Our road crews need to look under collapsed carriageways and into culverts before anyone climbs in.
We want a tracked sinkhole inspection probe on a cable, driven from our existing surface unit.

1. Volume: 60 probes a year.
2. Ground: it stands on flat floors. After resetting on site with hand tools, its tracks also stand square on the bottom of a 600 mm pipe.
3. Size, set for a flat floor and with the cable leaving level: at most 320 mm wide, 270 mm high and 520 mm long. Slack ropes don't count.
4. Mass: at most 6.5 kg without the cable, so that one person can carry and lower it.
5. Travel: 90 m from the surface, dragging its cable, at 8 m/min or more. It climbs a 15° slope with a 2 kg instrument on top.
6. Picture: live colour video with its own light. The operator aims it from the surface at floor, walls and roof, including straight overhead.
7. Environment: IP68, 30 m of water, 0 to 50 °C, silt and grit.
8. Surface unit: it supplies 50 V and trips at 2.2 A. The probe may take 85 W at its own end. Commands are RS-485; video returns as composite on a balanced pair.
9. Cable: 7.5 mm across, with two 1 mm² power cores (3.5 Ω there and back over 90 m) and two signal pairs. It must unplug from the probe.
10. Rough handling: it is hauled out backward with 300 N, and a hand may lean on its top with 150 N.
11. Repair: a track, the camera or a lamp can be exchanged on site without opening a sealed room.

The designer's answer:

**What the brief comes down to**

- Pipe: with the track centres 219 mm apart, a 600 mm pipe slopes asin(109.5/300) = 21° under each track. The tracks must lean.
- Supply: 50 V − 1.9 A × 3.5 Ω = 43.3 V at the probe, so 1.9 A gives 82 W.
- Pressure: 30 m of water is 0.3 MPa on every seal.
- Grip: about 5.6 kg is 55 N. At a friction of 0.6 the tracks can pull 33 N, so grip rather than motor power limits the reach.
- Worst load on the legs: the spine and its fittings (23 N), an instrument (20 N) and a hand (150 N) put 96 N on each side; with the hand on one lamp, 28 mm off the middle, that side takes 111 N in the pipe.

**Layout: a spine on four legs**

| Choice | Taken | Alternative | Why it loses |
|---|---|---|---|
| Stance | two track modules on hinged legs | one rigid chassis | in the pipe it rides on the belts' edges |
| Track motor | lengthwise, with a bevel pair | across the track | motor and gearhead are 79 mm long, the module 50 mm wide; the excess adds 58 mm to the width, or hangs inward among the rubble |
| Camera | under the spine | on top | it takes the instrument's seat, and the spine hides the floor below the lens |
| Cable drag | taken by a rope bridle at the tracks | taken at the cable mount | see below |

The cable leaves at 200 mm height. With the centre of mass estimated 47 mm ahead of the rear axle, a pull there tips the probe at 55 × 47/200 = 13 N. So the cable is gripped to a bridle whose eyes sit 37.5 mm above the floor. There tipping takes 69 N on the level, and the tracks slip first. The solid brass idlers (0.3 kg each) hold the nose down.

**Legs that lock by hand**

Each side has two 19 × 7 mm bars, 176 mm between pivots. The hips turn from 32° to 60° from plumb, and are set at 42° for a flat floor. The lower pivots let the tracks lean 45° from the flat-floor setting; the 600 mm pipe needs 29°, because the belts swing out to 145 mm from the middle: asin(145/300).

Just short of 60° the track stands 133 mm outside the hip, so 96 N gives 12.8 N m. One M4 screw per side clamps the front knuckle to a slotted steel quadrant, 16 mm from the pivot, and must hold 800 N. At 2.6 N m it clamps with 2.6/(0.2 × 0.004) = 3,250 N, and two faces at 0.15 friction hold 975 N. That is a thin margin. At 60° the knuckles stop on the spine's web. If the clamp slipped before that, the top would drop under the hand, so at 42°, which serves both the flat floor and the 600 mm pipe, a locking pin on each side carries the load even with the screw loose. It is an M5 set screw in the front knuckle, 24 mm from the pivot, and its 3.5 mm dog point enters a hole in the quadrant. The quadrant's radius is 28 mm, as one of 22 mm would end short of that hole. In the pipe the wall may push straight up 134 mm outside the hip, so the pin takes up to 96 × 0.134/0.024 = 536 N. That is 56 MPa in shear, and 127 MPa in bending with the load 1 mm from the knuckle, or 147 MPa with the hand on one lamp, against a yield of 205 MPa for annealed 316. For a change of stance the pin is backed out four turns and stays in the knuckle; the model shows it backed out, so that the hips can turn. If the front leg takes all the moment, its section at the 6.6 mm hole (101 mm³) sees 127 MPa, about half of yield.

**Tracks**

- A 20 W motor drives through 53:1 and a 2:1 bevel pair. The sprocket has 15 teeth at 10 mm pitch, so 60 rpm gives 9 m/min.
- The rated 1.9 N m at 23.9 mm radius is 80 N at the belt. Climbing 15° with the instrument takes 75 N × sin 15° = 19 N for both tracks, plus cable drag.
- Two 90 N springs tension each belt. In reverse the upper run pulls the idler back with twice the drive force, 2 × 117 = 234 N at the peak of 2.8 N m. The springs then give way, and their guide pins stop the idler after 1 mm.
- At each shaft exit an X-ring holds the water, and a lip seal outside it keeps grit off.

**Camera and lamps**

Pan turns without end at 26°/s through a slip ring. Tilt covers ±140° at 12°/s.

| Axis | Motor gives | Clutch slips at | Needed |
|---|---|---|---|
| Tilt | 0.03 N m × 48/14 = 0.10 N m; 0.17 N m for short times | 0.12 to 0.15 N m | friction of two greased O-rings, to be measured |
| Pan | 0.15 N m × 37/17 = 0.33 N m before losses | 0.19 N m | drag of the pressure seal, to be measured |

The clutches let the head give way when it hits rubble. Four LEDs surround the lens, and two lamps of seven LEDs stand above.

**Pieces at 60 a year**

This volume doesn't repay casting or injection tools, so the shapes suit bar, plate and standard cutters.

| Family | Material | Process | What it asks of the shape |
|---|---|---|---|
| Spine, junction housing, legs, track bodies, side plates | aluminium 6061-T6, anodised | milled | rounded pocket corners, blind threads beside sealed rooms |
| Barrel, lamp bodies, connector shells | aluminium 6061-T6 | turned | cones where O-rings enter |
| Shafts, axles, trunnions | stainless steel 316 | turned | ramps that lead seals on |
| Hip quadrant | stainless steel 316 | laser cut, drilled | flat, 2 mm |
| Idlers, sliders | brass C360, nickelled | turned, milled | plain solids |
| Tilt bushes, wire tube | acetal | turned | plain steps |
| Wear strips | HDPE | milled | sunk screws |
| Belts | rubber CR on an aramid band | moulded | notches where the core's noses carry the band |
| Boards | FR4 | reflow soldered | outlines that follow their rooms |

Motors, bevel gears, bearings, seals, slip ring, camera module, windows and the small sockets and plugs are bought.

**Wires and ropes**

The power board in the spine makes 24 V. The drive board in the junction housing feeds both tracks. Each 4.2 mm track lead is taped to a rear leg. The cable mount swings from level to 60° up, held by friction: 900 N × 0.3 × 5.6 mm = 1.5 N m.

**Assembly and service**

Track modules, camera and lamps are built and sealed on the bench. The junction housing goes onto the spine, then the boards, the legs with their modules, the camera, the lamps and the cable mount. On a flat table the hips are pinned, and then all pivots are locked.

To change a track, take off its ballast weight, unplug the lead, free the bridle eye and undo two foot screws. The camera comes off with four strap screws and a plug, a lamp with the clamp plate and a plug.

**Check against the brief**

The model below doesn't yet have the camera's new place, which may not be missing when it is released.

| Need | Verdict |
|---|---|
| 1 Volume | met by the processes chosen |
| 2 Ground | met: 29° of lean needed, 45° available |
| 3 Size | met with the hips at 42°: 285 × 245 × 455 mm of 320 × 270 × 520; 263 mm high with the legs closed; the camera's new place may add at most 65 mm to the length |
| 4 Mass | to be weighed; estimated at 5 to 5.6 kg |
| 5 Speed | met: 9 m/min against 8 |
| 5 Reach | to be tested: 29 to 33 N of grip at 5 to 5.6 kg allows 0.33 N of drag per metre of cable; the cable's weight and friction have to be worked out first |
| 5 Slope | to be tested: tips at about 28° bare and 19° with the instrument's centre 30 mm above its seat, before cable drag; at 15° with the instrument, about 20 N of drag tips it before the tracks slip at 24 N, so the drag there has to be worked out, and weight moved forward if it is more |
| 6 Picture | floor, walls and roof ahead met; **overhead missed**: the spine blocks the lens axis above about 39°. The camera must move forward until it looks up past the spine and the lamps, and slightly down, so that its barrel clears the hip quadrant; how far, how its lead then gets from between the rear legs to the junction housing, and what this costs in balance and in shelter for the head, has to be worked out |
| 7 Environment | to be tested under pressure and hot |
| 8 Supply | signals met; power to be tested: tracks and lamps take up to 3 A × 24 V = 72 W, which leaves 13 of the allowed 85 W for losses and the camera, whose converter gives up to 5 W; unless all losses stay under 8 W, the tracks' current limit must come down |
| 9 Cable | met: the boot takes 7.5 mm, and the plug has six 5 A contacts and unscrews |
| 10 Haul | to be tested: with an even pull the eye screws see 150 N × 2.8 mm / 3.04 mm³ = 138 MPa, but the bridle also pulls them inward, and one eye may take more than its half, up to 276 MPa before the inward pull is added, so the screws' strength class has to be set for that; the hip dowels see an estimated 240 MPa if the spine snags |
| 10 Hand | to be tested with the locking pins in; the clamps alone hold 975 N against 800 N, or about 920 N off centre, too little to rely on |
| 11 Repair | met: outside screws and a sealed plug free each |

Trade-offs I accept:

- Past 90° of tilt, the guard ring and saddle hide most of the view back.
- An unlocked lower pivot lets the tracks spread under the weight, and so does a hip that is neither pinned nor clamped.
- The hips can be pinned only at 42°. At other angles short of the stop the clamps stand alone, so those are for carrying the probe, not for work.
- The head's leads flex at an estimated 3.9 mm radius against the 3.7 mm they need, so their life must be tested before release, and the loop widened if they break.
- The tracks have no encoders; distance is read at the reel.
- In the widest stance the probe is about 355 mm wide.

design.py (build123d, millimetres) builds the pieces and their assembly, and ends with product, the parts list, where each made piece names the folder of its shop programs. Its other words: bodies: what moves as one, the first standing still; joins: how the copies of a body hold; joints: a tree, each at 0 in the pose drawn; stops: copies that meet at the end of a range; couples: gears, screws, belts and cables; rolls: how it runs on the floor; springs: their two ends; cables: drawn only; order: each copy with the way it comes from, and how far; show: about six seconds of the product at work; along: threaded on before the wire is fixed; carries: the load of its use; yearly: how many are made in a year; spec: the ratings, loads, sizes and flows of such a product; drives: what moves each axis; tools: tool points with their payload; harnesses: wires and cables with their ends, holds and runs, cut to length. Part 1 of 4:

FILE: design.py
"""Tracked sinkhole inspection probe: two sealed track modules on four legs, a pan and tilt camera, two lamps and a hinged tether mount."""
import math

from build123d import *


# Stance. The probe drives toward -Y; the idler axles lie at y = 0.
TRACK_X, AXLE_Z = 109.5, 30
HIP_X, HIP_Z = 11, 200
LEG_ANGLE, LEG_IN, LEG_OUT = 42, 32, 60  # from plumb: as set, closed on the camera, and wide open
LEG_LENGTH, LEG_W, LEG_T = 176, 19, 7
LEG_MID, LEG_SPAN = 93.5, 102
CAMBER_OUT = 45
CAMERA_Y, CAMERA_Z = 64, 163
LAMP_X, LAMP_Y, LAMP_Z = 28, 3, 228
HINGE_Y, HINGE_Z = 218, 200.5
TETHER_ANGLE, TETHER_UP = 25, 60  # above level: as set, and fully raised

# Track module. X runs from the idler to the drive axle, Z outward across the belt.
WHEELBASE = 135
BELT_W, BELT_PITCH, BELT_LAND_R, BELT_BACK_R = 32, 10, 22.6, 26
TOOTH_R, TOOTH_H = 2.5, 2  # round inner teeth
RIB_W, RIB_R, NOTCH_MOUTH, NOTCH_ROOT = 18.4, 20, 2.4, 0.6  # the notched rib that the belt runs on, between its two rows of teeth
CLEAT_PITCH, CLEAT_FOOT, CLEAT_TOP, FIRST_TOOTH = 20, 9, 7, 2.5
SPROCKET_TEETH, CORD_W, CORD_T = 15, 30, 0.3
PITCH_R = SPROCKET_TEETH * BELT_PITCH / math.tau
BODY_FRONT, BODY_REAR, BODY_W, BODY_H, NOSE_W = 23.5, 111.5, 33, 38, 18
PLATE_T, PLATE_R, PLATE_EDGE = 8.5, 24, 4.5
PLATE_OUT = BODY_W / 2 + PLATE_T
WINDOW_FRONT, WINDOW_REAR, WINDOW_H = -9, 46, 10
SLIDER_FRONT, SLIDER_REAR = -5, 10
SPRING_D, SPRING_WIRE, SPRING_COILS, SPRING_FREE = 8, 1.5, 17, 45.5  # 90 N as fitted, 52 N with a belt 8 mm longer
SPRING_FITTED = WINDOW_REAR - SLIDER_REAR
GUIDE_D, GUIDE_L, GUIDE_SEAT = 4, 40, 5  # the spring's guide pin stops the idler before the belt is slack enough to jump
IDLER_W, AXLE_D, AXLE_END_D = 30.6, 8, 6
BUSH_D, BUSH_L, BUSH_FLANGE_D, BUSH_FLANGE_T = 10, 10, 15, 1
MOTOR_D, MOTOR_L, GEARHEAD_L, MOTOR_FACE, TAG_L = 22, 47, 32, 105.5, 2
MOTOR_BORE, MOUNT_T, MOUNT_LAND, MOTOR_PCD, MOTOR_PILOT = 26, 4, 29, 17, 10
BEVEL_M, PINION_TEETH, CROWN_TEETH, BEVEL_FACE = 0.8, 15, 30, 4.5
PINION_BACK, PINION_HUB = 13.5, 8  # from the cone apex
GEAR_ROOM_D, GEAR_ROOM_HALF, END_PLAY = 26, 9.2, 0.1  # the shim behind the crown is chosen for the mesh
CROWN_SEAT, CROWN_BACK, CROWN_ROOM_D = 2.5, 8.9, 24
CROWN_KEY_W, CROWN_KEY_L, SHAFT_KEYWAY, HUB_KEYWAY = 3, 6, 1.8, 1.4  # DIN 6885 A
CARRIER_IN, FLANGE_OUT, CARRIER_OUT, CARRIER_PCD = 7.6, 11, 19.5, 32.6
X_RING_SEAT, X_RING_GROOVE, X_RING_CORD, SEAL_SEAT = 14.4, 11.2, 1.78, 16.4  # the X-ring holds the water's pressure; the lip seal outside it keeps the grit off
SQUARE, SQUARE_START, DISH_OUT, HUB_OUT = 6, 20.7, 22.7, 26  # the square that drives each sprocket
RIM_IN, RAMP_D, RAMP_ANGLE = RIB_W / 2 + 0.3, 6.6, 30  # the sprockets' inner faces; the ramps that lead a seal's lips onto the shaft
CAP_T, CAP_SPIGOT, KEY_W, KEY_L, LEAD_SLOT_W = 2, 1.4, 5, 2, 6.5
SLEEVE_L = MOTOR_FACE - BODY_FRONT - CAP_SPIGOT - 0.1
SOCKET_X, SOCKET_D, SOCKET_L, PLUG_TAIL, TAIL_AT = 97, 9, 10, 13, 5.3
SOCKET_FLANGE_D, SOCKET_FLANGE_T, SOCKET_EAR_D, SOCKET_HOLE = 11, 3, 6, 6.2  # the sockets of the angle plugs
SOCKET_SCREWS = [(2, 8.5), (2, -8.5)]  # off centre, so that a socket goes on one way only and aims its plug
LOCK_D, LOCK_THREAD, LOCK_L, LAND_D, LAND_L = 10, 8, 4, 5, 4.5  # the small plugs' locking sleeves and sealing lands
WEIGHT_FRONT, WEIGHT_REAR, WEIGHT_T, WEIGHT_ROUND, WEIGHT_SEAT = 15, 119, 14, 12, 5
BRACKET_T, BRACKET_TOP, BRACKET_L, LUG_L = 6, 85, 127, 65
STRIP_L, STRIP_W, STRIP_T, STRIP_SINK = 82, 30, 3, 0.5
STRIP_X = (BODY_FRONT + BODY_REAR) / 2
PLATE_HOLES = [(x, y) for x in (33.5, 103) for y in (14.5, -14.5)]
SPARE_HOLES = [(-16, 0), (9, 10.5), (9, -10.5)]
NOSE_HOLE_D = 4.2  # a rod through it pushes the slider back to slacken the belt
MOUNT_HOLES = [(x, y) for x in (40, 93) for y in (12, -12)]
STRIP_HOLES = [(x, y) for x in (-27, 27) for y in (11.3, -11.3)]
EYE_HOLES = [(WHEELBASE + 15, y) for y in (7.5, -7.5)]
TOW_EYE, LOOP_EYE = (6.2, 12, 2.5, 6), (3.2, 8, 2, 3.6)  # the swaged eyes of the wire ropes: hole, outside, thickness, neck
EYE_L, ROPE_Z = 16, 2.1

# Bearings and shaft seals: bore, outside, width
B689, B6800, B687 = (9, 17, 4), (10, 19, 5), (7, 14, 3.5)
SHAFT_SEAL, PAN_SEAL = (8, 15, 3), (15, 25, 6)
SEAT_FIT, SHAFT_FIT, BUSH_FIT = 0.01, 0.004, 0.05  # interference of the rings, N7 in aluminium and k5 on steel, and of polymer bushes
SLIDE_FIT = 0.01  # play of the rings that slide into place, H7 or g6

# Low head shoulder screws: thread and its length, shoulder and its length, head and its height
HINGE_PIVOT, PLAIN_PIVOT, EYE_PIVOT = (6, 6, 8, 12, 13, 3), (6, 6, 8, 8, 13, 3), (4, 8, 5, 3.2, 9, 2.5)

# Legs. X runs down the leg from the hip axis, Z out of its broad face.
KNUCKLE_T, KNUCKLE_L, LOCK_WASHER_T, THRUST_T = 10, 42, 1, 0.8
QUADRANT_T, QUADRANT_R, QUADRANT_BOTTOM, HIP_LOCK_SINK = 2, 28, -15.5, 4  # the slotted plate that the legs are locked to
LOCKING_PIN, LOCKING_PIN_AT = (5, 16, 3.5, 2.5, 2.5), 24  # thread and length, dog point and its length, key; it stands between the knuckle's other screws
HIP_PIN_D, HIP_PIN_L, HIP_PIN_SEAT, HIP_PIN_HOLE, HIP_PIN_THREAD_L = 6, 32, 10, 5.98, 7  # ISO 8735 dowels, tapped M4 and pressed into the spine
LEG_TOP, LEG_TIP, LEG_SLOT = -6, 5.5, 7.5
HIP_SCREWS, KNUCKLE_HOLE, FOOT_SCREW = (9, 31), 16, -6.5
CAMBER_BAR = (-12, 5)
CAMBER_BLOCK_L, CAMBER_KNUCKLE_L, CAMBER_SINK = 59, 34, 3
LUG_SCREW_Z, LUG_SCREW_SPAN = 78, 40

# Spine, about the middle of the hip axes
SPINE_W, SPINE_BOTTOM, SPINE_TOP, WEB_W = 32, -11, 16, 10
SPINE_L = LEG_SPAN - LEG_W - 2 * QUADRANT_T
NOSE_Y, WEB_Y, NECK_Y = -72, -61.5, 66.5
BAY_W, BAY_L, BAY_R, BAY_FLOOR, BAY_LEDGE = 24, 50, 4, -4, -1
LID_T, STOP_HALF = 5, 8.5
SPINE_LID_HOLES = [(x, y) for x in (7, -7) for y in (-32, 32)]
POWER_BOARD_HOLES, POWER_NOTCH_Y, POWER_NOTCH_W, LEDGE_L = [(0, -21.5), (8, 21.5), (-8, 21.5)], 13, 9, 6
TONGUE_HOLES = [(0, 46), (0, 60)]
SADDLE_SCREW_Y, SADDLE_SCREW_Z = (-17.5, 10.5), -7
LAMP_GLAND_Y, LAMP_GLAND_Z = 18, 5
WIRE_Z, WIRE_BORE, TUBE_D, TUBE_L, LINER_D, LINER_L = 0.5, 4, 7, 10, 5.6, 3.2

# Junction housing, about its front face at hip height
JUNCTION_W, JUNCTION_L, JUNCTION_BOTTOM, JUNCTION_TOP, POST_L = 44, 43, -12, 6, 4
ROOM_W, ROOM_L, ROOM_R, ROOM_Y, ROOM_FLOOR, ROOM_LEDGE = 35, 31, 8.5, 23.5, -9.5, -6
ROOF_H, ROOF_W, ROOF_SEAT = 14, 24, 3
ROOF_HOLES = [(x, ROOM_Y + y) for x in (18.5, -18.5) for y in (-16, 16)]
DRIVE_BOARD_HOLES = [(14.3, 0), (-14.3, 0)]
BRIDGE_X, BRIDGE_Y, THERMAL_PAD_W, THERMAL_PAD_T = 8.9, -9.2, 5, 2  # the track bridges hang under the board, and press soft pads on the floor
REAR_GLAND_X, GLAND_L, LAMP_GLAND_L = 6.5, 6, 2
LUG_IN, LUG_OUT, LUG_R = 12.8, 18.8, 5.5
GUSSET_IN, GUSSET_L, JAW_TOP, JAW_L, JAW_PIN = 8.2, 5.5, -5.6, 6.8, (2.5, 16)  # the post's gussets, and the jaws that are pinned to the spine's web
JAW_PIN_Y, JAW_PIN_Z = -3.7, -8.2
BUTTRESS_FRONT, BUTTRESS_TOP, STOP_GAP = 33, 10.5, 11  # the tether arms' stops
HINGE_GAP = HINGE_Y - LEG_MID - NECK_Y - JUNCTION_L

# Tether mount. Y runs from the hinge toward the tether.
ARM_IN, ARM_T, ARM_TOP, ARM_BOTTOM, ARM_END = 20, 6, 14, -22, 59
BLOCK_FRONT, BLOCK_REAR, BLOCK_TOP, TOP_PLATE_T = 19, 57, 10, 3
CONNECTOR_Z, HINGE_THREAD, SHOULDER_D, SHOULDER_L = -4, HINGE_PIVOT[0], *HINGE_PIVOT[2:4]
DISC_SEAT = ARM_IN + ARM_T + THRUST_T  # the mount floats sideways, and springs on the left alone press it on the friction washer
ARM_HOLES = [(26, 4), (26, -16), (44, -16)]
TOP_PLATE_SCREWS = [(x, y) for x in (13, -13) for y in (30, 47)]
TOP_PLATE_HOLES = [(0, 30), (0, 47), (3.5, 42), (-3.5, 42)]
# Stations along the connector, from the block's rear face
SHELL_D, SHELL_THREAD, RING_THREAD, RING_D, PLUG_D, NUT_THREAD = 30, 24, 28, 33, 23, 20
COLLAR_AT, RING_AT, MATE_AT, NUT_AT, BOOT_AT, TIP_AT = 26, 42, 58, 81, 97, 150
SHELL_BORE, PILOT_D, SPIGOT_D, SPIGOT_GROOVE, INSERT_D, INSERT_THREAD, INSERT_FLAT = 18.5, 18, 23.5, 21.1, 13.5, 12, 5.1
TAIL_END, WALL_AT, WALL_END, NOSE_AT, KEY_AT, SPIGOT_AT, SPIGOT_SEAL_AT = 29, 37, 40, 44, 47.5, 52, 54.5
PLUG_KEY_D, PLUG_KEY_L, KEY_TIP, KEYWAY_R = 3, 6, 10.6, 9.9  # the key is 1.5 mm into its way before the contacts meet
CONTACT_R, CONTACT_L = 3.2, 4.5
TETHER_D = 7.5

# Camera. Z runs rearward from the tilt axis, Y down.
CAMERA_D, CAMERA_L, BALL_R = 45, 162.6, 22.25
HEAD_W, FACE_Z, FACE_T, FACE_R = 30, -11, 3, 19.3
HEAD_FRONT = FACE_Z + FACE_T
LENS_RING_D, LENS_RING_H = 14, 2
LENS_Z = FACE_Z - LENS_RING_H
CAMERA_END = LENS_Z + CAMERA_L
MODULE_W, MODULE_L, MODULE_ROOM_D, MODULE_ROOM_L = 10, 8, 12.5, 2  # the camera module, and its room in the face plate
LENS_WINDOW_D, LED_WINDOW_D, PANE_T = 10, 7.5, 1
LED_WINDOWS = [(x, y) for x in (6.5, -6.5) for y in (10.7, -10.7)]
FACE_HOLES = [(0, 16.5), (0, -16.5)]
HEAD_BOARD_HOLES = [(0, 10.2), (0, -10.2)]
HEAD_ROOM_W, HEAD_MOUTH_H, HEAD_ROOM_H, HEAD_LEDGE, HEAD_FLOOR = 21, 25, 17.2, -2.5, 13
LOOP_FLOOR, WELL_FLOOR, WELL_FROM, WELL_TO, WELL_H = 15, 17, -5.3, 7.7, 13  # the floor steps down round the tilt motor
HEAD_SEAL_W, HEAD_SEAL_H, HEAD_SEAL_R = 24, 28, 4
TILT_SEAL_AT, TILT_BEARING_AT, CHEEK_IN, WAY_W, WAY_DEPTH = 11.1, 12.4, 15.6, 3, 5.4
TRUNNION_D, TRUNNION_RAMP_D, TILT_BUSH_D = 5, 4, 8
CLUTCH_TIP, CLUTCH_BACK, CLUTCH_D, CLUTCH_PITCH, CLUTCH_FLANGE_D, CLUTCH_HEX = 5.6, 10.3, 5, 0.5, 9, 2.5  # the hub of the tilt clutch
CLUTCH_SPRING, CLUTCH_NUT, TILT_MAGNET = (5.2, 10, 0.6), (7, 1.6), (3, 1)  # the spring as fitted
TILT_M, TILT_TEETH, TILT_PINION_TEETH, TILT_GEAR_AT, TILT_GEAR_W = 0.3, 48, 14, 7.8, 1.8
TILT_CENTRES = TILT_M * (TILT_TEETH + TILT_PINION_TEETH) / 2
TILT_MOTOR_D, TILT_MOTOR_L, TILT_MOTOR_FACE, TILT_BOSS_D, TILT_BOSS_END = 15, 12, 5, 5, 6.8
TILT_RANGE, STOP_PIN_R, STOP_PIN_SEAT = 140, 7, 2.8
TRUNNION_BORE, CROSS_BORE, LEADS_D, POTTING_L, SPINDLE_POTTING_AT = 3.2, 3.4, 1.8, 7.5, 5
LEAD_PADS, BEAD_L, BEAD_W, BEAD_H = (8.1, 4.9), 6.8, 3.4, 2
CRADLE_X, CRADLE_W, CRADLE_FRONT, CRADLE_EAR = -8.2, 8.2, 5.3, 2.6
CRADLE_HOLES = [(CRADLE_X, 6.3), (CRADLE_X, -6.3)]
HUB_FRONT, CHEEK_REAR, HUB_REAR, WAY_Z, CHEEK_SEAT = 23, 31.5, 33, 27.2, 18
CHEEK_HOLES = (7, -7)
HOUSING_AT, BARREL_AT, PAN_BEARINGS, HOUSING_END = 33.5, 36.5, (42, 53), 58
INNER_SHOULDER_D, OUTER_SHOULDER_D = 12.4, 16.5  # what bears on the rings of the pan bearings
BARREL_SEAT, BARREL_GROOVE, BARREL_THREAD, BARREL_BORE, BARREL_SEAL_AT, SEAT_L, PLUG_L = 42, 39.5, 41, 40, 2.5, 4.5, 11
BARREL_END = CAMERA_END - 3
CAP_PILOT, CAP_PILOT_L, CAP_SEAT, CAP_GROOVE, CAP_SEAL_AT, CAP_L, CAP_ROOM = 41.2, 5.5, 40, 37.5, 10, 13, 25  # the rear cap, from the barrel's end
CAP_FLOOR, CAMERA_SOCKET_L = 7, 7
PAN_M, PAN_TEETH, MOTOR_TEETH, PAN_GEAR_AT, PAN_GEAR_W = 0.5, 37, 17, 61, 3
PAN_CENTRES = PAN_M * (PAN_TEETH + MOTOR_TEETH) / 2
SPINDLE_END, SPINDLE_BORE = 68, 4.8
SLIP_RING_D, SLIP_RING_L, SLIP_RING_AT, SLIP_RING_SEAT, ROTOR_D, ROTOR_OUT = 7.9, 10, 73.5, 8, 3.2, 3.5  # thin enough to pass the clutch nut, the bearings and the seal
COUPLING, COUPLING_AT = (3, 5, 9), 64  # the silicone tube that turns the slip ring's rotor and lets it float
FRAME_D, RETAINER_T, FRAME_WALL, FRAME_END, STANDOFF_L = 36, 1, 69, 71, 45
FRAME_BOSS_D, FRAME_BOSS_END = 14, 80
FRAME_HOLES = [(12.5, -7), (-12.5, -7)]
STANDOFF_HOLES = [(0, -14.5), (12.5, 7), (-12.5, 7)]
PAN_MOTOR_HOLES = [(4.5, PAN_CENTRES), (-4.5, PAN_CENTRES)]  # N20 gearmotor face
HOME, HOME_MAGNET, HOME_SENSOR, HOME_SENSOR_AT = (7.5, -13.7), (3, 2), (4, 15), 35  # the pan axis's index
SADDLE_FRONT, SADDLE_REAR, SADDLE_HALF, SADDLE_TOP = 3, 48, 33, 35
CLAMP_BORE, CLAMP_GAP, GUARD_BORE, STRAP_D, STRAP_W, EAR_T, EAR_X = 45.1, 2, 46, 51, 10, 6, 29
GUARD_AT, STRAP_AT = 8, 39

# Lamp. Z runs rearward from the bezel's face.
LAMP_D, BEZEL_L, BEZEL_LIP, LAMP_THREAD, LAMP_HEAD_L, LAMP_NECK_D, LAMP_L = 34, 12, 1.5, 30, 18, 13, 62
GLASS_D, GLASS_T, LAMP_BORE, LAMP_FLOOR = 28.5, 3, 24.5, 9
SLACK_BORE, SLACK_END = 10, 40  # takes the slack that the leads need for soldering
EMITTER_R, CUP_D, CUP_THROAT, CUP_L = 7.8, 7.2, 4.6, 2.5
EMITTERS = [(0, 0)] + [(EMITTER_R * math.cos(k * math.pi / 3), EMITTER_R * math.sin(k * math.pi / 3)) for k in range(6)]
LAMP_SOCKET_L, LAMP_PLUG_D, LAMP_PLUG_L = 5.5, 10, 31.5
HOLDER_W, HOLDER_FRONT, HOLDER_REAR, HOLDER_T, HOLDER_GAP = 76, 21.5, 53, 5, 7
HOLDER_SCREWS = [(x, y) for x in (14.5, -14.5) for y in (26, 44)]
CLAMP_SPACER_D, CLAMP_NIP = 6, 0.2  # the screws spring the plates together by the nip, and then seat on spacers
HOLDER_FEET = [(0, 26.5), (0, 43)]
LOOP_HOLES = [(7.5, 35), (-7.5, 35)]
BOARD_T, HEAD_BOARD_T = 1.6, 0.8

# Threads and screws: coarse pitch, clearance hole; head diameter, head height, key
PITCH = {1.6: 0.35, 2: 0.4, 2.5: 0.45, 3: 0.5, 4: 0.7, 5: 0.8, 6: 1}
CLEAR = {1.6: 1.8, 2: 2.4, 2.5: 2.9, 3: 3.4, 4: 4.5, 5: 5.5, 6: 6.6}
CAP_HEADS = {1.6: (3, 1.6, 1.5), 2: (3.8, 2, 1.5), 2.5: (4.5, 2.5, 2), 3: (5.5, 3, 2.5), 4: (7, 4, 3), 6: (10, 6, 5)}
BUTTON_HEADS = {3: (5.7, 1.65, 2), 4: (7.6, 2.2, 2.5), 5: (9.5, 2.75, 3), 6: (10.5, 3.3, 4)}
SUNK_KEYS = {2: 1.3, 3: 2, 4: 2.5, 5: 3}
REBATE = {1: (1.35, 0.78), 1.5: (2, 1.15)}  # width and depth for an O-ring's cord
PORT, PORT_PITCH, PORT_L = 6, 0.5, 3.2  # thread of the glands and the small sockets
EDGE = 0.3
LEAD_IN, TUBE_LEAD_IN = (0.5, 20), (0.45, 30)  # where an O-ring enters a bore: width and angle

UP, DOWN = (Align.CENTER, Align.CENTER, Align.MIN), (Align.CENTER, Align.CENTER, Align.MAX)
CUT = Mode.SUBTRACT
TO_X, TO_MINUS_X, TO_Y, TO_MINUS_Y, OVER = Rot(0, 90, 0), Rot(0, -90, 0), Rot(-90, 0, 0), Rot(90, 0, 0), Rot(180, 0, 0)
BOTH_X, BOTH_Y, BOTH_Z = (TO_X, TO_MINUS_X), (TO_MINUS_Y, TO_Y), (Location(), OVER)


def on_leg(along, out, angle=LEG_ANGLE):
    """Sideways and upward from a pivot, for a point of a leg that stands at that angle."""
    a = math.radians(angle)
    return along * math.sin(a) + out * math.cos(a), -along * math.cos(a) + out * math.sin(a)


CAMBER_X, CAMBER_Z = HIP_X + on_leg(LEG_LENGTH, 0)[0], HIP_Z + on_leg(LEG_LENGTH, 0)[1]


# Features
def at(points, z=0):
    return [Pos(x, y, z) for x, y in points]


def outline(points, plane=Plane.XY, radius=0):
    """A sketch through corners, all rounded by radius."""
    turning = sum(a[0] * b[1] - b[0] * a[1] for a, b in zip(points, [*points[1:], points[0]]))
    with BuildSketch(plane) as sketch:
        Polygon(*(points if turning > 0 else points[::-1]), align=None)
        if radius:
            fillet(sketch.vertices(), radius)
    return sketch.sketch


def pad(x0, x1, y0, y1, z=0, radius=0):
    return outline([(x0, y0), (x1, y0), (x1, y1), (x0, y1)], Plane.XY.offset(z), radius)


def stepped(start, outside, inside=(), edge=EDGE):
    """The half section of a turned piece: steps of (diameter, up to z) outside and inside, with lead-in chamfers."""
    def corners(steps):
        return [(d / 2, z) for (d, end), begin in zip(steps, [start] + [s[1] for s in steps]) for z in (begin, end)]
    ring = [Vector(p) for p in corners(outside) + corners(inside or [(0, outside[-1][1])])[::-1]]
    points = []
    for a, b, c in zip([ring[-1], *ring], ring, [*ring[1:], ring[0]]):
        if edge and b.X > 0 and (b - a).cross(c - b).Z > 0:
            size = min(edge, 0.4 * (b - a).length, 0.4 * (c - b).length)
            points += [b + (a - b).normalized() * size, b + (c - b).normalized() * size]
        else:
            points.append(b)
    return outline([(p.X, p.Y) for p in points], Plane.XZ)


def groove(d0, d1, z, width):
    revolve(outline([(d0 / 2, z), (d1 / 2, z), (d1 / 2, z + width), (d0 / 2, z + width)], Plane.XZ), Axis.Z, mode=CUT)


def relief(d, z):
    """The grinding wheel's run-out at a shoulder."""
    groove(d - 0.3, d + 0.1, z, 1)


def drilled(places, d, depth, point=False):
    """Holes that go down the -Z of each place."""
    with Locations(*places):
        Cylinder(d / 2, depth, align=DOWN, mode=CUT)
        if point:
            with Locations((0, 0, -depth)):
                Cone(0, d / 2, d / 2 * math.tan(math.radians(20)), align=DOWN, mode=CUT)


def lead_in(places, d, width, angle):
    """Cones at the mouths of bores."""
    with Locations(*places):
        Cone(d / 2, d / 2 + width, width / math.tan(math.radians(angle)), align=DOWN, mode=CUT)


def tapped(places, size, depth):
    """Blind threads, over a core hole 2.5 pitches deeper."""
    drilled(places, size, depth)
    drilled(places, size - PITCH[size], depth + 2.5 * PITCH[size], point=True)


def countersunk(places, size, depth):
    """Clearance holes for ISO 10642 screws."""
    drilled(places, CLEAR[size], depth)
    with Locations(*places):
        Cone(0, 1.12 * size, 1.12 * size, align=DOWN, mode=CUT)


def counterbored(places, size, depth, above):
    """Clearance holes for ISO 4762 screws whose heads bear at the places."""
    drilled(places, CLEAR[size], depth)
    with Locations(*places):
        Cylinder(CAP_HEADS[size][0] / 2 + 0.3, above, align=UP, mode=CUT)


def ramp(small, large, z, way):
    """The cone at a shaft's end that leads a seal onto it."""
    length = (large - small) / 2 / math.tan(math.radians(RAMP_ANGLE))
    revolve(outline([(small / 2, z), (large / 2, z), (large / 2, z + way * length)], Plane.XZ), Axis.Z, mode=CUT)


def socket_flange(grow=0):
    """The outline of a socket's flange: a disc, drawn out to an ear for each screw."""
    hub, ear = SOCKET_FLANGE_D / 2 + grow, SOCKET_EAR_D / 2 + grow
    with BuildSketch() as flange:
        Circle(hub)
        for x, y in SOCKET_SCREWS:
            sides = [math.atan2(y, x) + way * math.acos((hub - ear) / math.hypot(x, y)) for way in (-1, 1)]
            Polygon(*[(x + ear * math.cos(a), y + ear * math.sin(a)) for a in sides], *[(hub * math.cos(a), hub * math.sin(a)) for a in sides[::-1]], align=None)
            with Locations((x, y)):
                Circle(ear)
    return flange.sketch


def socket_port(seat, depth):
    """The hole for a flanged socket's spigot, and the blind threads for its screws."""
    drilled([seat], SOCKET_HOLE, depth)
    tapped([seat * p for p in at(SOCKET_SCREWS)], 2, 3.7)


def flank(module, teeth, backlash):
    """Radius and half angle of an involute tooth, from root to tip."""
    pitch, pressure = module * teeth / 2, math.radians(20)
    base, root, tip = pitch * math.cos(pressure), pitch - 1.25 * module, pitch + module
    half = (math.pi * module / 2 - backlash) / (2 * pitch) + math.tan(pressure) - pressure
    radii = [root + (tip - root) * k / 4 for k in range(5)]
    rolls = [math.acos(min(base / r, 1)) for r in radii]
    return [(r, half - math.tan(a) + a) for r, a in zip(radii, rolls)]


def spur(module, teeth, z):
    side = flank(module, teeth, 0.1 * module)
    with BuildSketch(Plane.XY.offset(z)) as sketch:
        with BuildLine():
            for k in range(teeth):
                rise, fall, following = ([(r * math.cos(n * math.tau / teeth + way * a), r * math.sin(n * math.tau / teeth + way * a)) for r, a in side[::2]]
                                         for n, way in ((k, -1), (k, 1), (k + 1, -1)))
                ThreePointArc(*rise)
                Line(rise[-1], fall[-1])
                ThreePointArc(*fall[::-1])
                Line(fall[0], following[0])
        make_face()
    return sketch.sketch


def bevel(teeth, mate, back):
    """A straight bevel gear with its cone apex at the origin and its back face at z = back."""
    cone, reach = math.atan2(teeth, mate), BEVEL_M * math.hypot(teeth, mate) / 2
    along, across = Vector(math.sin(cone), 0, math.cos(cone)), Vector(math.cos(cone), 0, -math.sin(cone))
    virtual, toe = teeth / math.cos(cone), 1 - BEVEL_FACE / reach
    side = [(r * math.cos(a) - BEVEL_M * virtual / 2, r * math.sin(a)) for r, a in flank(BEVEL_M, virtual, 0.06)]
    side.insert(0, (side[0][0] - 0.2, side[0][1]))
    section = side + [(h, -w) for h, w in side[::-1]]
    with BuildPart() as tooth:
        loft([outline([(h * k, w * k) for h, w in section], Plane(along * reach * k, across, along)) for k in (1, toe)], ruled=True)
    root = along * reach - across * 1.25 * BEVEL_M
    heel, nose = root * 1.01, root * (toe - 0.01)
    with BuildPart() as gear:
        revolve(outline([(0, nose.Z), (nose.X, nose.Z), (heel.X, heel.Z), (heel.X, back), (0, back)], Plane.XZ), Axis.Z)
        with PolarLocations(0, teeth):
            add(tooth.part)
    return gear.part


# Track module
CARRIER_HOLES = [(x * CARRIER_PCD / 8 ** 0.5, y * CARRIER_PCD / 8 ** 0.5) for x in (1, -1) for y in (1, -1)]
MOTOR_HOLES = [(x * MOTOR_PCD / 8 ** 0.5, y * MOTOR_PCD / 8 ** 0.5) for x in (1, -1) for y in (1, -1)]
DRIVE_AXLE = Pos(WHEELBASE, 0, 0)
STRIP_SEATS = [Pos(STRIP_X, 0, 0) * way * Pos(0, 0, RIB_R - STRIP_T) for way in BOTH_Y]
SOCKET_SEAT = OVER * Pos(SOCKET_X, 0, BODY_W / 2)


def strip_outline(grow=0):
    return pad(-STRIP_L / 2 - grow, STRIP_L / 2 + grow, -STRIP_W / 2 - grow, STRIP_W / 2 + grow, radius=4 + grow)


def make_track_body():
    """The sealed case of the gearmotor; its narrow nose holds the bevel pair between the two sprockets."""
    pocket = strip_outline(0.2)
    with BuildPart() as body:
        extrude(pad(BODY_FRONT, BODY_REAR, -BODY_H / 2, BODY_H / 2), BODY_W / 2, both=True)
        extrude(pad(BODY_REAR, WHEELBASE, -BODY_H / 2, BODY_H / 2), NOSE_W / 2, both=True)
        with Locations(DRIVE_AXLE):
            Cylinder(BODY_H / 2, NOSE_W)
            Hole(GEAR_ROOM_D / 2)
        mouth = Pos(BODY_FRONT, 0, 0) * TO_MINUS_X
        drilled([mouth], MOTOR_BORE + 2 * REBATE[1][0], REBATE[1][1])
        drilled([mouth], MOTOR_BORE, MOTOR_FACE + MOUNT_T - BODY_FRONT)
        drilled([mouth], B687[1] + SLIDE_FIT, WHEELBASE - BODY_FRONT)  # the pinion's bearing slides in
        lead_in([Pos(MOTOR_FACE + MOUNT_T, 0, 0) * TO_MINUS_X], B687[1] + SLIDE_FIT, EDGE, 45)
        tapped([mouth * p for p in at(CARRIER_HOLES)], 2, 5)
        for face in BOTH_Z:
            drilled([face * Pos(WHEELBASE, 0, NOSE_W / 2)], GEAR_ROOM_D + 2 * REBATE[1][0], REBATE[1][1])
            tapped([face * DRIVE_AXLE * p for p in at(CARRIER_HOLES, NOSE_W / 2)], 2, 5)
            tapped([face * p for p in at(PLATE_HOLES, BODY_W / 2)], 3, 6.5)
        for seat in STRIP_SEATS:
            extrude(seat * pocket, STRIP_T, mode=CUT)
            tapped([seat * p for p in at(STRIP_HOLES)], 2, 5)
        socket_port(SOCKET_SEAT, 5)
    return body.part


def make_end_cap():
    """Its spigot keeps the motor mount on the floor of its bore, and its two keys take the motor's torque."""
    with BuildPart() as cap:
        revolve(stepped(0, [(MOTOR_BORE - 0.1, CAP_SPIGOT + KEY_L - 0.2)], [(MOTOR_D + 0.4, CAP_SPIGOT + KEY_L - 0.2)], 0), Axis.Z)
        for way in (1, -1):
            extrude(pad(way * (KEY_W / 2 - 0.05), way * BODY_W, -BODY_H, BODY_H, CAP_SPIGOT), KEY_L, mode=CUT)
        extrude(pad(0.2 - BODY_W / 2, BODY_W / 2 - 0.2, -BODY_H / 2, BODY_H / 2, radius=1), -CAP_T)
        countersunk([p * OVER for p in at(CARRIER_HOLES, -CAP_T)], 2, CAP_T)
    return cap.part


def motor_mount_blank():
    nose = WHEELBASE - PINION_BACK - B687[2] - MOTOR_FACE
    with BuildPart() as mount:
        revolve(stepped(-SLEEVE_L, [(MOTOR_BORE - 0.25, -MOUNT_LAND), (MOTOR_BORE - 0.05, MOUNT_T), (B687[1] - 0.1, nose)],
                        [(MOTOR_D + 0.1, 0), (0, MOUNT_T / 2), (11, nose)]), Axis.Z)
        Hole(MOTOR_PILOT / 2)
    return mount.part


def make_motor_mount():
    """A sleeve that leads the motor's heat to the body. Its nose backs the outer ring of the pinion's bearing."""
    with BuildPart() as mount:
        add(motor_mount_blank())
        counterbored(at(MOTOR_HOLES, MOUNT_T - 2.3), 2, MOUNT_T, MOTOR_D)
        with Locations((0, 0, -SLEEVE_L)):
            Box(KEY_W, 2 * MOTOR_BORE, 2 * KEY_L, mode=CUT)
        with BuildSketch(Plane.YZ):  # the way for the motor's leads
            SlotCenterPoint((0, -SLEEVE_L), (0, SOCKET_X - MOTOR_FACE), LEAD_SLOT_W)
        extrude(amount=MOTOR_BORE, mode=CUT)
    return mount.part


def seal_carrier_blank():
    shoulder = GEAR_ROOM_HALF + B689[2]
    with BuildPart() as carrier:
        revolve(stepped(CARRIER_IN, [(GEAR_ROOM_D - 0.04, NOSE_W / 2), (BODY_H, FLANGE_OUT), (20, CARRIER_OUT)],
                        [(CROWN_ROOM_D, GEAR_ROOM_HALF), (B689[1] + SLIDE_FIT, shoulder), (14.5, shoulder + 0.5), (SHAFT_SEAL[0] + 0.2, X_RING_SEAT),
                         (X_RING_GROOVE, SEAL_SEAT), (SHAFT_SEAL[1], CARRIER_OUT)], 0.2), Axis.Z)
        lead_in([Pos(0, 0, SEAL_SEAT)], X_RING_GROOVE, EDGE, RAMP_ANGLE)
        lead_in([Pos(0, 0, CARRIER_OUT)], SHAFT_SEAL[1], EDGE, RAMP_ANGLE)
        lead_in([Pos(0, 0, GEAR_ROOM_HALF) * OVER], B689[1] + SLIDE_FIT, EDGE, 45)
    return carrier.part


def make_seal_carrier():
    with BuildPart() as carrier:
        add(seal_carrier_blank())
        countersunk(at(CARRIER_HOLES, FLANGE_OUT), 2, 3)
    return carrier.part


SHAFT_END = HUB_OUT - 0.2
RAMP_L = (SHAFT_SEAL[0] - RAMP_D) / 2 / math.tan(math.radians(RAMP_ANGLE))
CROWN_KEY_SEAT = Pos(B689[0] / 2 - SHAFT_KEYWAY, 0, (CROWN_SEAT + CROWN_BACK) / 2) * TO_X


def drive_shaft_blank():
    """The seals' tracks are thinner than the bearings' seats, so that the bearings pass them freely."""
    seat, track, journal = B689[0] + SHAFT_FIT, SHAFT_SEAL[0], GEAR_ROOM_HALF + B689[2] - END_PLAY
    with BuildPart() as shaft:
        revolve(stepped(-SHAFT_END, [(track, -journal), (seat, END_PLAY - GEAR_ROOM_HALF), (11, CROWN_SEAT), (seat, journal), (track, SHAFT_END)]), Axis.Z)
        for z in (END_PLAY - GEAR_ROOM_HALF - 1, CROWN_SEAT):
            relief(B689[0], z)
        for way in (1, -1):
            ramp(RAMP_D, track, way * SHAFT_END, -way)
        tapped([face * Pos(0, 0, SHAFT_END) for face in BOTH_Z], 3, 8)
    return shaft.part


def make_drive_shaft():
    flat, track = (SQUARE - 0.1) / 2, SHAFT_SEAL[0] / 2
    side = outline([(flat, HUB_OUT), (flat, SQUARE_START), (RAMP_D / 2, SQUARE_START), (2 * track - RAMP_D / 2, SQUARE_START - 2 * RAMP_L), (2 * track, HUB_OUT)], Plane.XZ)
    key = CROWN_KEY_SEAT * make_crown_key()
    with BuildPart() as shaft:
        add(drive_shaft_blank())
        for face in BOTH_Z:
            for turn in range(0, 360, 90):
                extrude(face * Rot(0, 0, turn) * side, SQUARE, both=True, mode=CUT)
        add(key, mode=CUT)
    return shaft.part


def sprocket_blank():
    with BuildPart() as wheel:
        revolve(stepped(RIM_IN, [(2 * BELT_LAND_R, BELT_W / 2), (26, DISH_OUT), (16, HUB_OUT)], [(BODY_H + 0.8, FLANGE_OUT + 0.5), (21, SQUARE_START), (0, HUB_OUT)]), Axis.Z)
        Hole(SQUARE / 2, HUB_OUT)
    return wheel.part


def make_sprocket():
    """One half of the drive wheel, dished over the seal carrier. The belt's rib runs between the two halves."""
    with BuildPart() as wheel:
        add(sprocket_blank())
        with BuildSketch():
            Rectangle(SQUARE, SQUARE)
            with PolarLocations(BELT_LAND_R - TOOTH_H + TOOTH_R, SPROCKET_TEETH):
                Circle(TOOTH_R + 0.2)
        extrude(amount=HUB_OUT, mode=CUT)
    return wheel.part


def make_idler():
    """Solid brass: its weight holds the nose down against the tether."""
    with BuildPart() as wheel:
        revolve(stepped(-IDLER_W / 2, [(2 * RIB_R, IDLER_W / 2)], [(BUSH_D, IDLER_W / 2)], 0.5), Axis.Z)
    return wheel.part


def make_idler_axle():
    shoulder, end = BODY_W / 2 + 0.1, PLATE_OUT - 0.2
    with BuildPart() as axle:
        revolve(stepped(-end, [(AXLE_END_D - 0.03, -shoulder), (AXLE_D - 0.03, shoulder), (AXLE_END_D - 0.03, end)]), Axis.Z)
        tapped([face * Pos(0, 0, end) for face in BOTH_Z], 3, 8)
    return axle.part


def make_slider():
    with BuildPart() as slider:
        extrude(pad(SLIDER_FRONT, SLIDER_REAR, 0.05 - WINDOW_H / 2, WINDOW_H / 2 - 0.05), PLATE_T)
        fillet(slider.edges().filter_by(Axis.Z).group_by(Axis.X)[0], 2.5)
        drilled([Pos(0, 0, PLATE_T)], AXLE_END_D, PLATE_T)
        drilled([Pos(SLIDER_REAR, 0, PLATE_T / 2) * TO_X], GUIDE_D, GUIDE_SEAT + 0.8)
    return slider.part


def make_tension_spring():
    with BuildPart() as spring:
        Cylinder(SPRING_D / 2, SPRING_FITTED, align=UP)
        Hole(SPRING_D / 2 - SPRING_WIRE)
    return spring.part


def make_side_plate():
    pocket = Pos(SOCKET_X, 0, 0) * socket_flange(0.3)
    with BuildPart() as plate:
        with BuildSketch():
            with Locations((WHEELBASE / 2, 0)):
                SlotCenterToCenter(WHEELBASE, 2 * PLATE_R)
        extrude(amount=PLATE_T)
        chamfer(plate.edges().group_by(Axis.Z)[-1], PLATE_EDGE)
        extrude(pad(WINDOW_FRONT, WINDOW_REAR, -WINDOW_H / 2, WINDOW_H / 2, radius=2.2), PLATE_T, mode=CUT)
        extrude(pad(WINDOW_REAR - 5, WINDOW_REAR, -WINDOW_H / 2 - 1.2, WINDOW_H / 2 + 1.2, radius=2.2), PLATE_T, mode=CUT)  # a flat seat for the spring
        drilled([DRIVE_AXLE * OVER], 27.5, DISH_OUT + 0.5 - BODY_W / 2)
        drilled([DRIVE_AXLE * OVER], 17.5, PLATE_T)
        drilled([Pos(SOCKET_X, 0, PLATE_T)], LOCK_D + 1, PLATE_T)
        extrude(pocket, SOCKET_FLANGE_T + 0.3, mode=CUT)
        drilled([Pos(-PLATE_R, 0, PLATE_T / 2) * TO_MINUS_X], NOSE_HOLE_D, PLATE_R + WINDOW_FRONT)
        countersunk(at(PLATE_HOLES, PLATE_T), 3, PLATE_T)
        drilled(at(MOUNT_HOLES + EYE_HOLES, PLATE_T), 4, PLATE_T)
        drilled(at(SPARE_HOLES, PLATE_T), CLEAR[3], PLATE_T)
    return plate.part


def on_belt(run):
    """The place under the belt after that length of pitch line: on a wheel's centre line, with Y outward."""
    laps, run = divmod(run, WHEELBASE + math.pi * PITCH_R)
    start = DRIVE_AXLE * Rot(0, 0, 180) if laps else Location()
    return start * Pos(min(run, WHEELBASE), 0) * Rot(0, 0, -math.degrees(max(run - WHEELBASE, 0) / PITCH_R))


def belt_room(radius):
    """The section inside the belt, through its teeth or through its rib. The notches are left by the noses that carry the cord in the mould."""
    teeth = [FIRST_TOOTH + k * BELT_PITCH for k in range(2 * WHEELBASE // BELT_PITCH + SPROCKET_TEETH)]
    root, mouth = PITCH_R - CORD_T / 2, RIB_R - 0.2
    notch = outline([(-NOTCH_MOUTH / 2, mouth), (NOTCH_MOUTH / 2, mouth), (NOTCH_ROOT / 2, root), (-NOTCH_ROOT / 2, root)])
    with BuildSketch() as room:
        with Locations((WHEELBASE / 2, 0)):
            SlotCenterToCenter(WHEELBASE, 2 * radius)
        with Locations(*[on_belt(run) * Pos(0, BELT_LAND_R - TOOTH_H + TOOTH_R) for run in teeth]):
            Circle(TOOTH_R, mode=CUT)
        with Locations(*[on_belt(run + BELT_PITCH / 2) for run in teeth]):
            add(notch)
    return room.sketch


def belt_core():
    toothed, ribbed = belt_room(BELT_LAND_R), belt_room(RIB_R)
    with BuildPart() as core:
        extrude(ribbed, RIB_W / 2, both=True)
        for way in (1, -1):
            extrude(Pos(0, 0, way * RIB_W / 2) * toothed, (BELT_W - RIB_W) / 2, dir=(0, 0, way))
    return core.part


def make_belt_cord():
    """The band on the pitch line that takes the belt's pull."""
    with BuildPart() as cord:
        with BuildSketch(Plane.XY.offset(-CORD_W / 2)):
            with Locations((WHEELBASE / 2, 0)):
                SlotCenterToCenter(WHEELBASE, 2 * PITCH_R + CORD_T)
                SlotCenterToCenter(WHEELBASE, 2 * PITCH_R - CORD_T, mode=CUT)
        extrude(amount=CORD_W)
    return cord.part


def make_track_belt():
    count = (2 * WHEELBASE + SPROCKET_TEETH * BELT_PITCH) // CLEAT_PITCH
    cleat = outline([(-CLEAT_FOOT / 2, BELT_BACK_R - 0.5), (CLEAT_FOOT / 2, BELT_BACK_R - 0.5), (CLEAT_TOP / 2, AXLE_Z), (-CLEAT_TOP / 2, AXLE_Z)])
    core, cord = belt_core(), make_belt_cord()
    with BuildPart() as belt:
        with BuildSketch():
            with Locations((WHEELBASE / 2, 0)):
                SlotCenterToCenter(WHEELBASE, 2 * BELT_BACK_R)
            with Locations(*[on_belt(FIRST_TOOTH + k * CLEAT_PITCH) for k in range(count)]):
                add(cleat)
        extrude(amount=BELT_W / 2, both=True)
        add(core, mode=CUT)
        add(cord, mode=CUT)
    return belt.part


def make_wear_strip():
    """Lies in a pocket of the body; its screws are sunk beside the belt's rib."""
    with BuildPart() as strip:
        extrude(strip_outline(), STRIP_T)
        chamfer(strip.edges().group_by(Axis.Z)[-1], 2 * EDGE)
        drilled(at(STRIP_HOLES, STRIP_T), CLEAR[2], STRIP_T)
        lead_in(at(STRIP_HOLES, STRIP_T), CLEAR[2], 1.12 * 2 + STRIP_SINK - CLEAR[2] / 2, 45)
    return strip.part


def make_ballast_weight():
    half = BODY_H / 2
    with BuildPart() as weight:
        extrude(pad(WEIGHT_FRONT, WEIGHT_REAR, -half, half), WEIGHT_T)
        fillet(weight.edges().filter_by(Axis.Z).group_by(Axis.X)[-1], WEIGHT_ROUND + 1)
        fillet(weight.edges().group_by(Axis.Z)[-1].sort_by(Axis.X)[1:], WEIGHT_ROUND)
        extrude(outline([(WEIGHT_FRONT, WEIGHT_T - 6), (WEIGHT_FRONT + 7, WEIGHT_T + 1), (WEIGHT_FRONT, WEIGHT_T + 1)], Plane.XZ), half, both=True, mode=CUT)
        extrude(pad(0, WEIGHT_FRONT + 9, -6, 6, radius=4), WEIGHT_T, mode=CUT)  # lets silt out of the spring window
        extrude(outline([(SOCKET_X - 7, -7), (SOCKET_X + 1, -7), (SOCKET_X + 14, -half - 4), (WHEELBASE, -half - 4), (WHEELBASE, half + 4),
                         (SOCKET_X + 14, half + 4), (SOCKET_X + 1, 7), (SOCKET_X - 7, 7)], radius=4.5), 10.5, mode=CUT)  # shields the track's plug
        counterbored(at(MOUNT_HOLES, WEIGHT_SEAT), 4, WEIGHT_SEAT, WEIGHT_T)
    return weight.part


LUG_HOLES = [(LEG_MID + way * LUG_SCREW_SPAN / 2, LUG_SCREW_Z - AXLE_Z) for way in (-1, 1)]


def make_left_bracket():
    """The legs' tips stop on its shoulders at full camber, and the knuckles under the ears of its lug with the legs wide open."""
    shoulder = CAMBER_Z - AXLE_Z + on_leg(LEG_TIP, KNUCKLE_T / 2 + LEG_T, LEG_ANGLE - CAMBER_OUT)[1]
    wide = math.radians(LEG_OUT)
    ear = CAMBER_Z - AXLE_Z + (KNUCKLE_T / 2 - (TRACK_X + PLATE_OUT - CAMBER_X) * math.cos(wide)) / math.sin(wide)
    front, rear, top, heel, step, foot = LEG_MID - BRACKET_L / 2, LEG_MID + BRACKET_L / 2, BRACKET_TOP - AXLE_Z, 105, 16, -18
    lug = [(LUG_L / 2 - 5, shoulder), (LUG_L / 2 - 5, ear), (LUG_L / 2, ear), (LUG_L / 2, top)]
    with BuildPart() as bracket:
        with BuildSketch() as plate:
            Polygon((front, foot), (heel, foot), (heel, step), (rear, step), (rear, shoulder), *[(LEG_MID + x, y) for x, y in lug],
                    *[(LEG_MID - x, y) for x, y in lug[::-1]], (front, shoulder), align=None)
            fillet([v for v in plate.vertices() if abs(abs(v.X - LEG_MID) - LUG_L / 2) > 1], 2.6)
        extrude(amount=BRACKET_T)
        countersunk(at(MOUNT_HOLES, BRACKET_T), 4, BRACKET_T)
        drilled(at(LUG_HOLES, BRACKET_T), CLEAR[4], BRACKET_T)
        tapped([Pos(front, shoulder - 5, BRACKET_T / 2) * TO_MINUS_X], 3, 6)  # for accessories
    return bracket.part


def make_right_bracket():
    with BuildPart() as bracket:
        add(make_left_bracket())
        mirror(about=Plane.XZ, mode=Mode.REPLACE)
    return bracket.part


# Legs
def make_camber_block():
    back, top, half = TRACK_X + PLATE_OUT - CAMBER_X, BRACKET_TOP - CAMBER_Z, KNUCKLE_T / 2
    notch, low = on_leg(CAMBER_BAR[0], half - 2), on_leg(CAMBER_BAR[1], -half)
    section = [(back, top), (notch[0], top), notch, on_leg(CAMBER_BAR[0], -half), low, (back, low[1] + (back - low[0]) * math.tan(math.radians(LEG_ANGLE)))]
    with BuildPart() as block:
        extrude(outline(section, Plane.XZ), CAMBER_BLOCK_L / 2, both=True)
        fillet(block.edges().filter_by(Axis.Y).sort_by_distance((notch[0], 0, notch[1]))[0], 6.1)
        tapped([way * Pos(0, 0, CAMBER_BLOCK_L / 2) for way in BOTH_Y], 4, 9.5)
        tapped([Pos(back, way * LUG_SCREW_SPAN / 2, LUG_SCREW_Z - CAMBER_Z) * TO_X for way in (-1, 1)], 4, 7.5)
    return block.part


FOOT_OFFSET = (LEG_SPAN - CAMBER_BLOCK_L) / 2 - LOCK_WASHER_T


def make_camber_knuckle():
    with BuildPart() as knuckle:
        extrude(pad(*CAMBER_BAR, 0, CAMBER_KNUCKLE_L), KNUCKLE_T / 2, both=True)
        drilled([Pos(0, CAMBER_KNUCKLE_L, 0) * TO_Y], 4.3, CAMBER_KNUCKLE_L)
        drilled([Pos(0, CAMBER_KNUCKLE_L, 0) * TO_Y], 7.5, CAMBER_SINK)
        drilled([Pos(FOOT_SCREW, FOOT_OFFSET, KNUCKLE_T / 2)], 6, KNUCKLE_T)
    return knuckle.part


def make_leg():
    centre = LEG_LENGTH + LEG_TIP - LEG_W / 2
    with BuildPart() as leg:
        extrude(pad(LEG_TOP, centre, -LEG_W / 2, LEG_W / 2), LEG_T)
        with Locations((centre, 0)):
            Cylinder(LEG_W / 2, LEG_T, align=UP)
        drilled([Pos(x, 0, LEG_T) for x in (HIP_SCREWS[0], LEG_LENGTH + FOOT_SCREW)], CLEAR[6], LEG_T)
        with BuildSketch():
            with Locations((HIP_SCREWS[1] + LEG_SLOT / 2, 0)):
                SlotCenterToCenter(LEG_SLOT, CLEAR[6])
        extrude(amount=LEG_T, mode=CUT)
    return leg.part


def make_hip_knuckle():
    """Its heel meets the spine's web with the legs wide open."""
    half, wide = KNUCKLE_T / 2, math.radians(LEG_OUT)
    heel = [(-(HIP_X - WEB_W / 2 + z * math.cos(wide)) / math.sin(wide), z) for z in (half, 0)]
    with BuildPart() as knuckle:
        extrude(outline([*heel, (-half / 2, -half), (KNUCKLE_L - 3, -half), (KNUCKLE_L, 3 - half), (KNUCKLE_L, half)], Plane.XZ), LEG_W / 2, both=True)
        drilled([Pos(0, LEG_W / 2, 0) * TO_Y], HIP_PIN_D + 0.1, LEG_W)
        drilled([Pos(KNUCKLE_HOLE, LEG_W / 2, 0) * TO_Y], 4.1, LEG_W)
        drilled([Pos(LOCKING_PIN_AT, LEG_W / 2, 0) * TO_Y], LOCKING_PIN[0], LEG_W)  # threaded right through
        drilled([Pos(KNUCKLE_HOLE, 0, 0) * way * Pos(0, 0, LEG_W / 2) for way in BOTH_Y], 7.5, HIP_LOCK_SINK)
        drilled([Pos(x, 0, half) for x in HIP_SCREWS], 6, KNUCKLE_T)
    return knuckle.part


def hip_quadrant_blank():
    web, top = WEB_W / 2 + 0.2, 6
    with BuildPart() as quadrant:
        with BuildSketch() as plate:
            with Locations((HIP_X, 0)):
                Circle(QUADRANT_R)
            with Locations((0, QUADRANT_BOTTOM)):
                Rectangle(2 * WEB_W, QUADRANT_R, align=(Align.CENTER, Align.MAX), mode=CUT)
            Polygon((0, -QUADRANT_R), (HIP_X + QUADRANT_R, -QUADRANT_R), (HIP_X + QUADRANT_R, -4), (SPINE_W / 2, top), (web, top), (web, SPINE_BOTTOM - 0.2),
                    (0, SPINE_BOTTOM - 0.2), align=None, mode=Mode.INTERSECT)
            Polygon((WEB_W, QUADRANT_BOTTOM), (WEB_W, -2 * QUADRANT_R), (WEB_W + QUADRANT_R, QUADRANT_BOTTOM - QUADRANT_R * 2 / 3), align=None, mode=CUT)
            fillet([v for v in plate.vertices() if v.X > web + 1], 2)
            with BuildLine(mode=Mode.PRIVATE):
                track = CenterArc((HIP_X, 0), KNUCKLE_HOLE, LEG_IN - 91, LEG_OUT - LEG_IN + 2)
            SlotArc(track, 4.4, mode=CUT)
            mirror(about=Plane.YZ)
        extrude(amount=QUADRANT_T)
    return quadrant.part


def make_hip_quadrant():
    """Straddles the spine's web on the two front hip pins. A screw through each knuckle clamps it to one of the two slots, and a dog point locks it as set."""
    with BuildPart() as quadrant:
        add(hip_quadrant_blank())
        drilled(at([(HIP_X, 0), (-HIP_X, 0)], QUADRANT_T), HIP_PIN_D + 0.1, QUADRANT_T)
        side, up = on_leg(LOCKING_PIN_AT, 0)
        drilled(at([(HIP_X + side, up), (-HIP_X - side, up)], QUADRANT_T), LOCKING_PIN[2] + 0.1, QUADRANT_T)
    return quadrant.part


# Spine and junction housing
HOLDER_Z = LAMP_Z - HOLDER_GAP / 2 - HOLDER_T
HIP_PIN_SEATS = [Pos(x, 0, 0) * way * Pos(0, 0, SPINE_L / 2) for x in (HIP_X, -HIP_X) for way in BOTH_Y]  # front, rear
SADDLE_SEATS = [Pos(0, y, SADDLE_SCREW_Z) * way * Pos(0, 0, SPINE_W / 2) for way in BOTH_X for y in SADDLE_SCREW_Y]
LAMP_GLAND_SEATS = [Pos(0, LAMP_GLAND_Y, LAMP_GLAND_Z) * way * Pos(0, 0, SPINE_W / 2) for way in BOTH_X]
SIDE_GLAND_SEATS = [Pos(0, ROOM_Y, WIRE_Z) * way * Pos(0, 0, JUNCTION_W / 2) for way in BOTH_X]
REAR_GLAND_SEATS = [Pos(x, JUNCTION_L, WIRE_Z) * TO_Y for x in (-REAR_GLAND_X, REAR_GLAND_X)]


def bay(z, grow=0):
    return pad(-BAY_W / 2 - grow, BAY_W / 2 + grow, -BAY_L / 2 - grow, BAY_L / 2 + grow, z, BAY_R + grow)

def room(z, grow=0, y=ROOM_Y):
    return pad(-ROOM_W / 2 - grow, ROOM_W / 2 + grow, y - ROOM_L / 2 - grow, y + ROOM_L / 2 + grow, z, ROOM_R + grow)


def make_spine():
    """A sealed bay for the power board between the hips, with a web ahead for the lamps and one behind for the junction housing."""
    under = on_leg(0, -KNUCKLE_T / 2, LEG_IN)
    stop_top = under[1] - (STOP_HALF - HIP_X - under[0]) / math.tan(math.radians(LEG_IN))
    nose_top = HOLDER_Z - HIP_Z
    with BuildPart() as spine:
        extrude(pad(-SPINE_W / 2, SPINE_W / 2, -SPINE_L / 2, SPINE_L / 2, SPINE_BOTTOM), SPINE_TOP - SPINE_BOTTOM)
        extrude(outline([(WEB_Y, SPINE_BOTTOM), (NECK_Y, SPINE_BOTTOM), (NECK_Y, SPINE_TOP), (-SPINE_L / 2, SPINE_TOP), (-SPINE_L / 2, nose_top),
                         (NOSE_Y, nose_top), (NOSE_Y, 9), (WEB_Y, -3)], Plane.YZ), WEB_W / 2, both=True)
        for y0, y1 in ((WEB_Y, 1 - LEG_SPAN / 2), (LEG_SPAN / 2 - 1, (LEG_SPAN + LEG_W) / 2 - 1)):  # the hips close on these pads
            extrude(pad(-STOP_HALF, STOP_HALF, y0, y1, SPINE_BOTTOM), stop_top - SPINE_BOTTOM)
        extrude(bay(BAY_LEDGE), SPINE_TOP - BAY_LEDGE, mode=CUT)
        extrude(pad(-BAY_W / 2, BAY_W / 2, LEDGE_L - BAY_L / 2, BAY_L / 2 - LEDGE_L, BAY_FLOOR, BAY_R), BAY_LEDGE - BAY_FLOOR, mode=CUT)
        extrude(bay(SPINE_TOP, REBATE[1.5][0]), -REBATE[1.5][1], mode=CUT)
        drilled(HIP_PIN_SEATS, HIP_PIN_HOLE, HIP_PIN_SEAT)
        lead_in(HIP_PIN_SEATS, HIP_PIN_HOLE, EDGE, 45)
        tapped(at(SPINE_LID_HOLES, SPINE_TOP), 3, 6)
        tapped(at(POWER_BOARD_HOLES, BAY_LEDGE), 2, 4.2)
        tapped(at(TONGUE_HOLES, SPINE_TOP), 5, 8.2)
        tapped([Pos(x, y - LEG_MID, nose_top) for x, y in HOLDER_FEET], 4, 8.5)
        tapped(SADDLE_SEATS, 3, 6)
        drilled([Pos(0, NECK_Y, WIRE_Z) * TO_Y], TUBE_D, TUBE_L / 2 + 0.2)
        drilled([Pos(0, NECK_Y, WIRE_Z) * TO_Y], LINER_D + 0.2, TUBE_L / 2 + LINER_L + 0.5)
        drilled([Pos(0, NECK_Y, WIRE_Z) * TO_Y], WIRE_BORE + 0.5, NECK_Y - BAY_L / 2 + 0.1)
        lead_in([Pos(0, NECK_Y, WIRE_Z) * TO_Y], TUBE_D, *TUBE_LEAD_IN)
        drilled([Pos(WEB_W / 2, NECK_Y + JAW_PIN_Y, JAW_PIN_Z) * TO_X], JAW_PIN[0], WEB_W)
        drilled(LAMP_GLAND_SEATS, PORT, 5)
    return spine.part


def make_spine_lid():
    half = SPINE_W / 2
    with BuildPart() as lid:
        extrude(outline([(-half, 0), (half, 0), (half, 1), (half - 4, LID_T), (4 - half, LID_T), (-half, 1)], Plane.XZ), SPINE_L / 2 - 0.3, both=True)
        extrude(bay(0, -0.1), -1.5)
        countersunk(at(SPINE_LID_HOLES, LID_T), 3, LID_T)
    return lid.part


def make_wire_tube():
    """Leads the wires from the spine to the junction housing, lines the housing's wall, and locates the one on the other."""
    end = TUBE_L / 2 + LINER_L
    with BuildPart() as tube:
        revolve(stepped(-end, [(LINER_D, -TUBE_L / 2), (TUBE_D - 0.06, TUBE_L / 2), (LINER_D, end)], [(WIRE_BORE, end)]), Axis.Z)
        for z in (-TUBE_L / 4, TUBE_L / 4):
            groove(TUBE_D - 1.5, TUBE_D, z - 0.7, 1.4)
    return tube.part
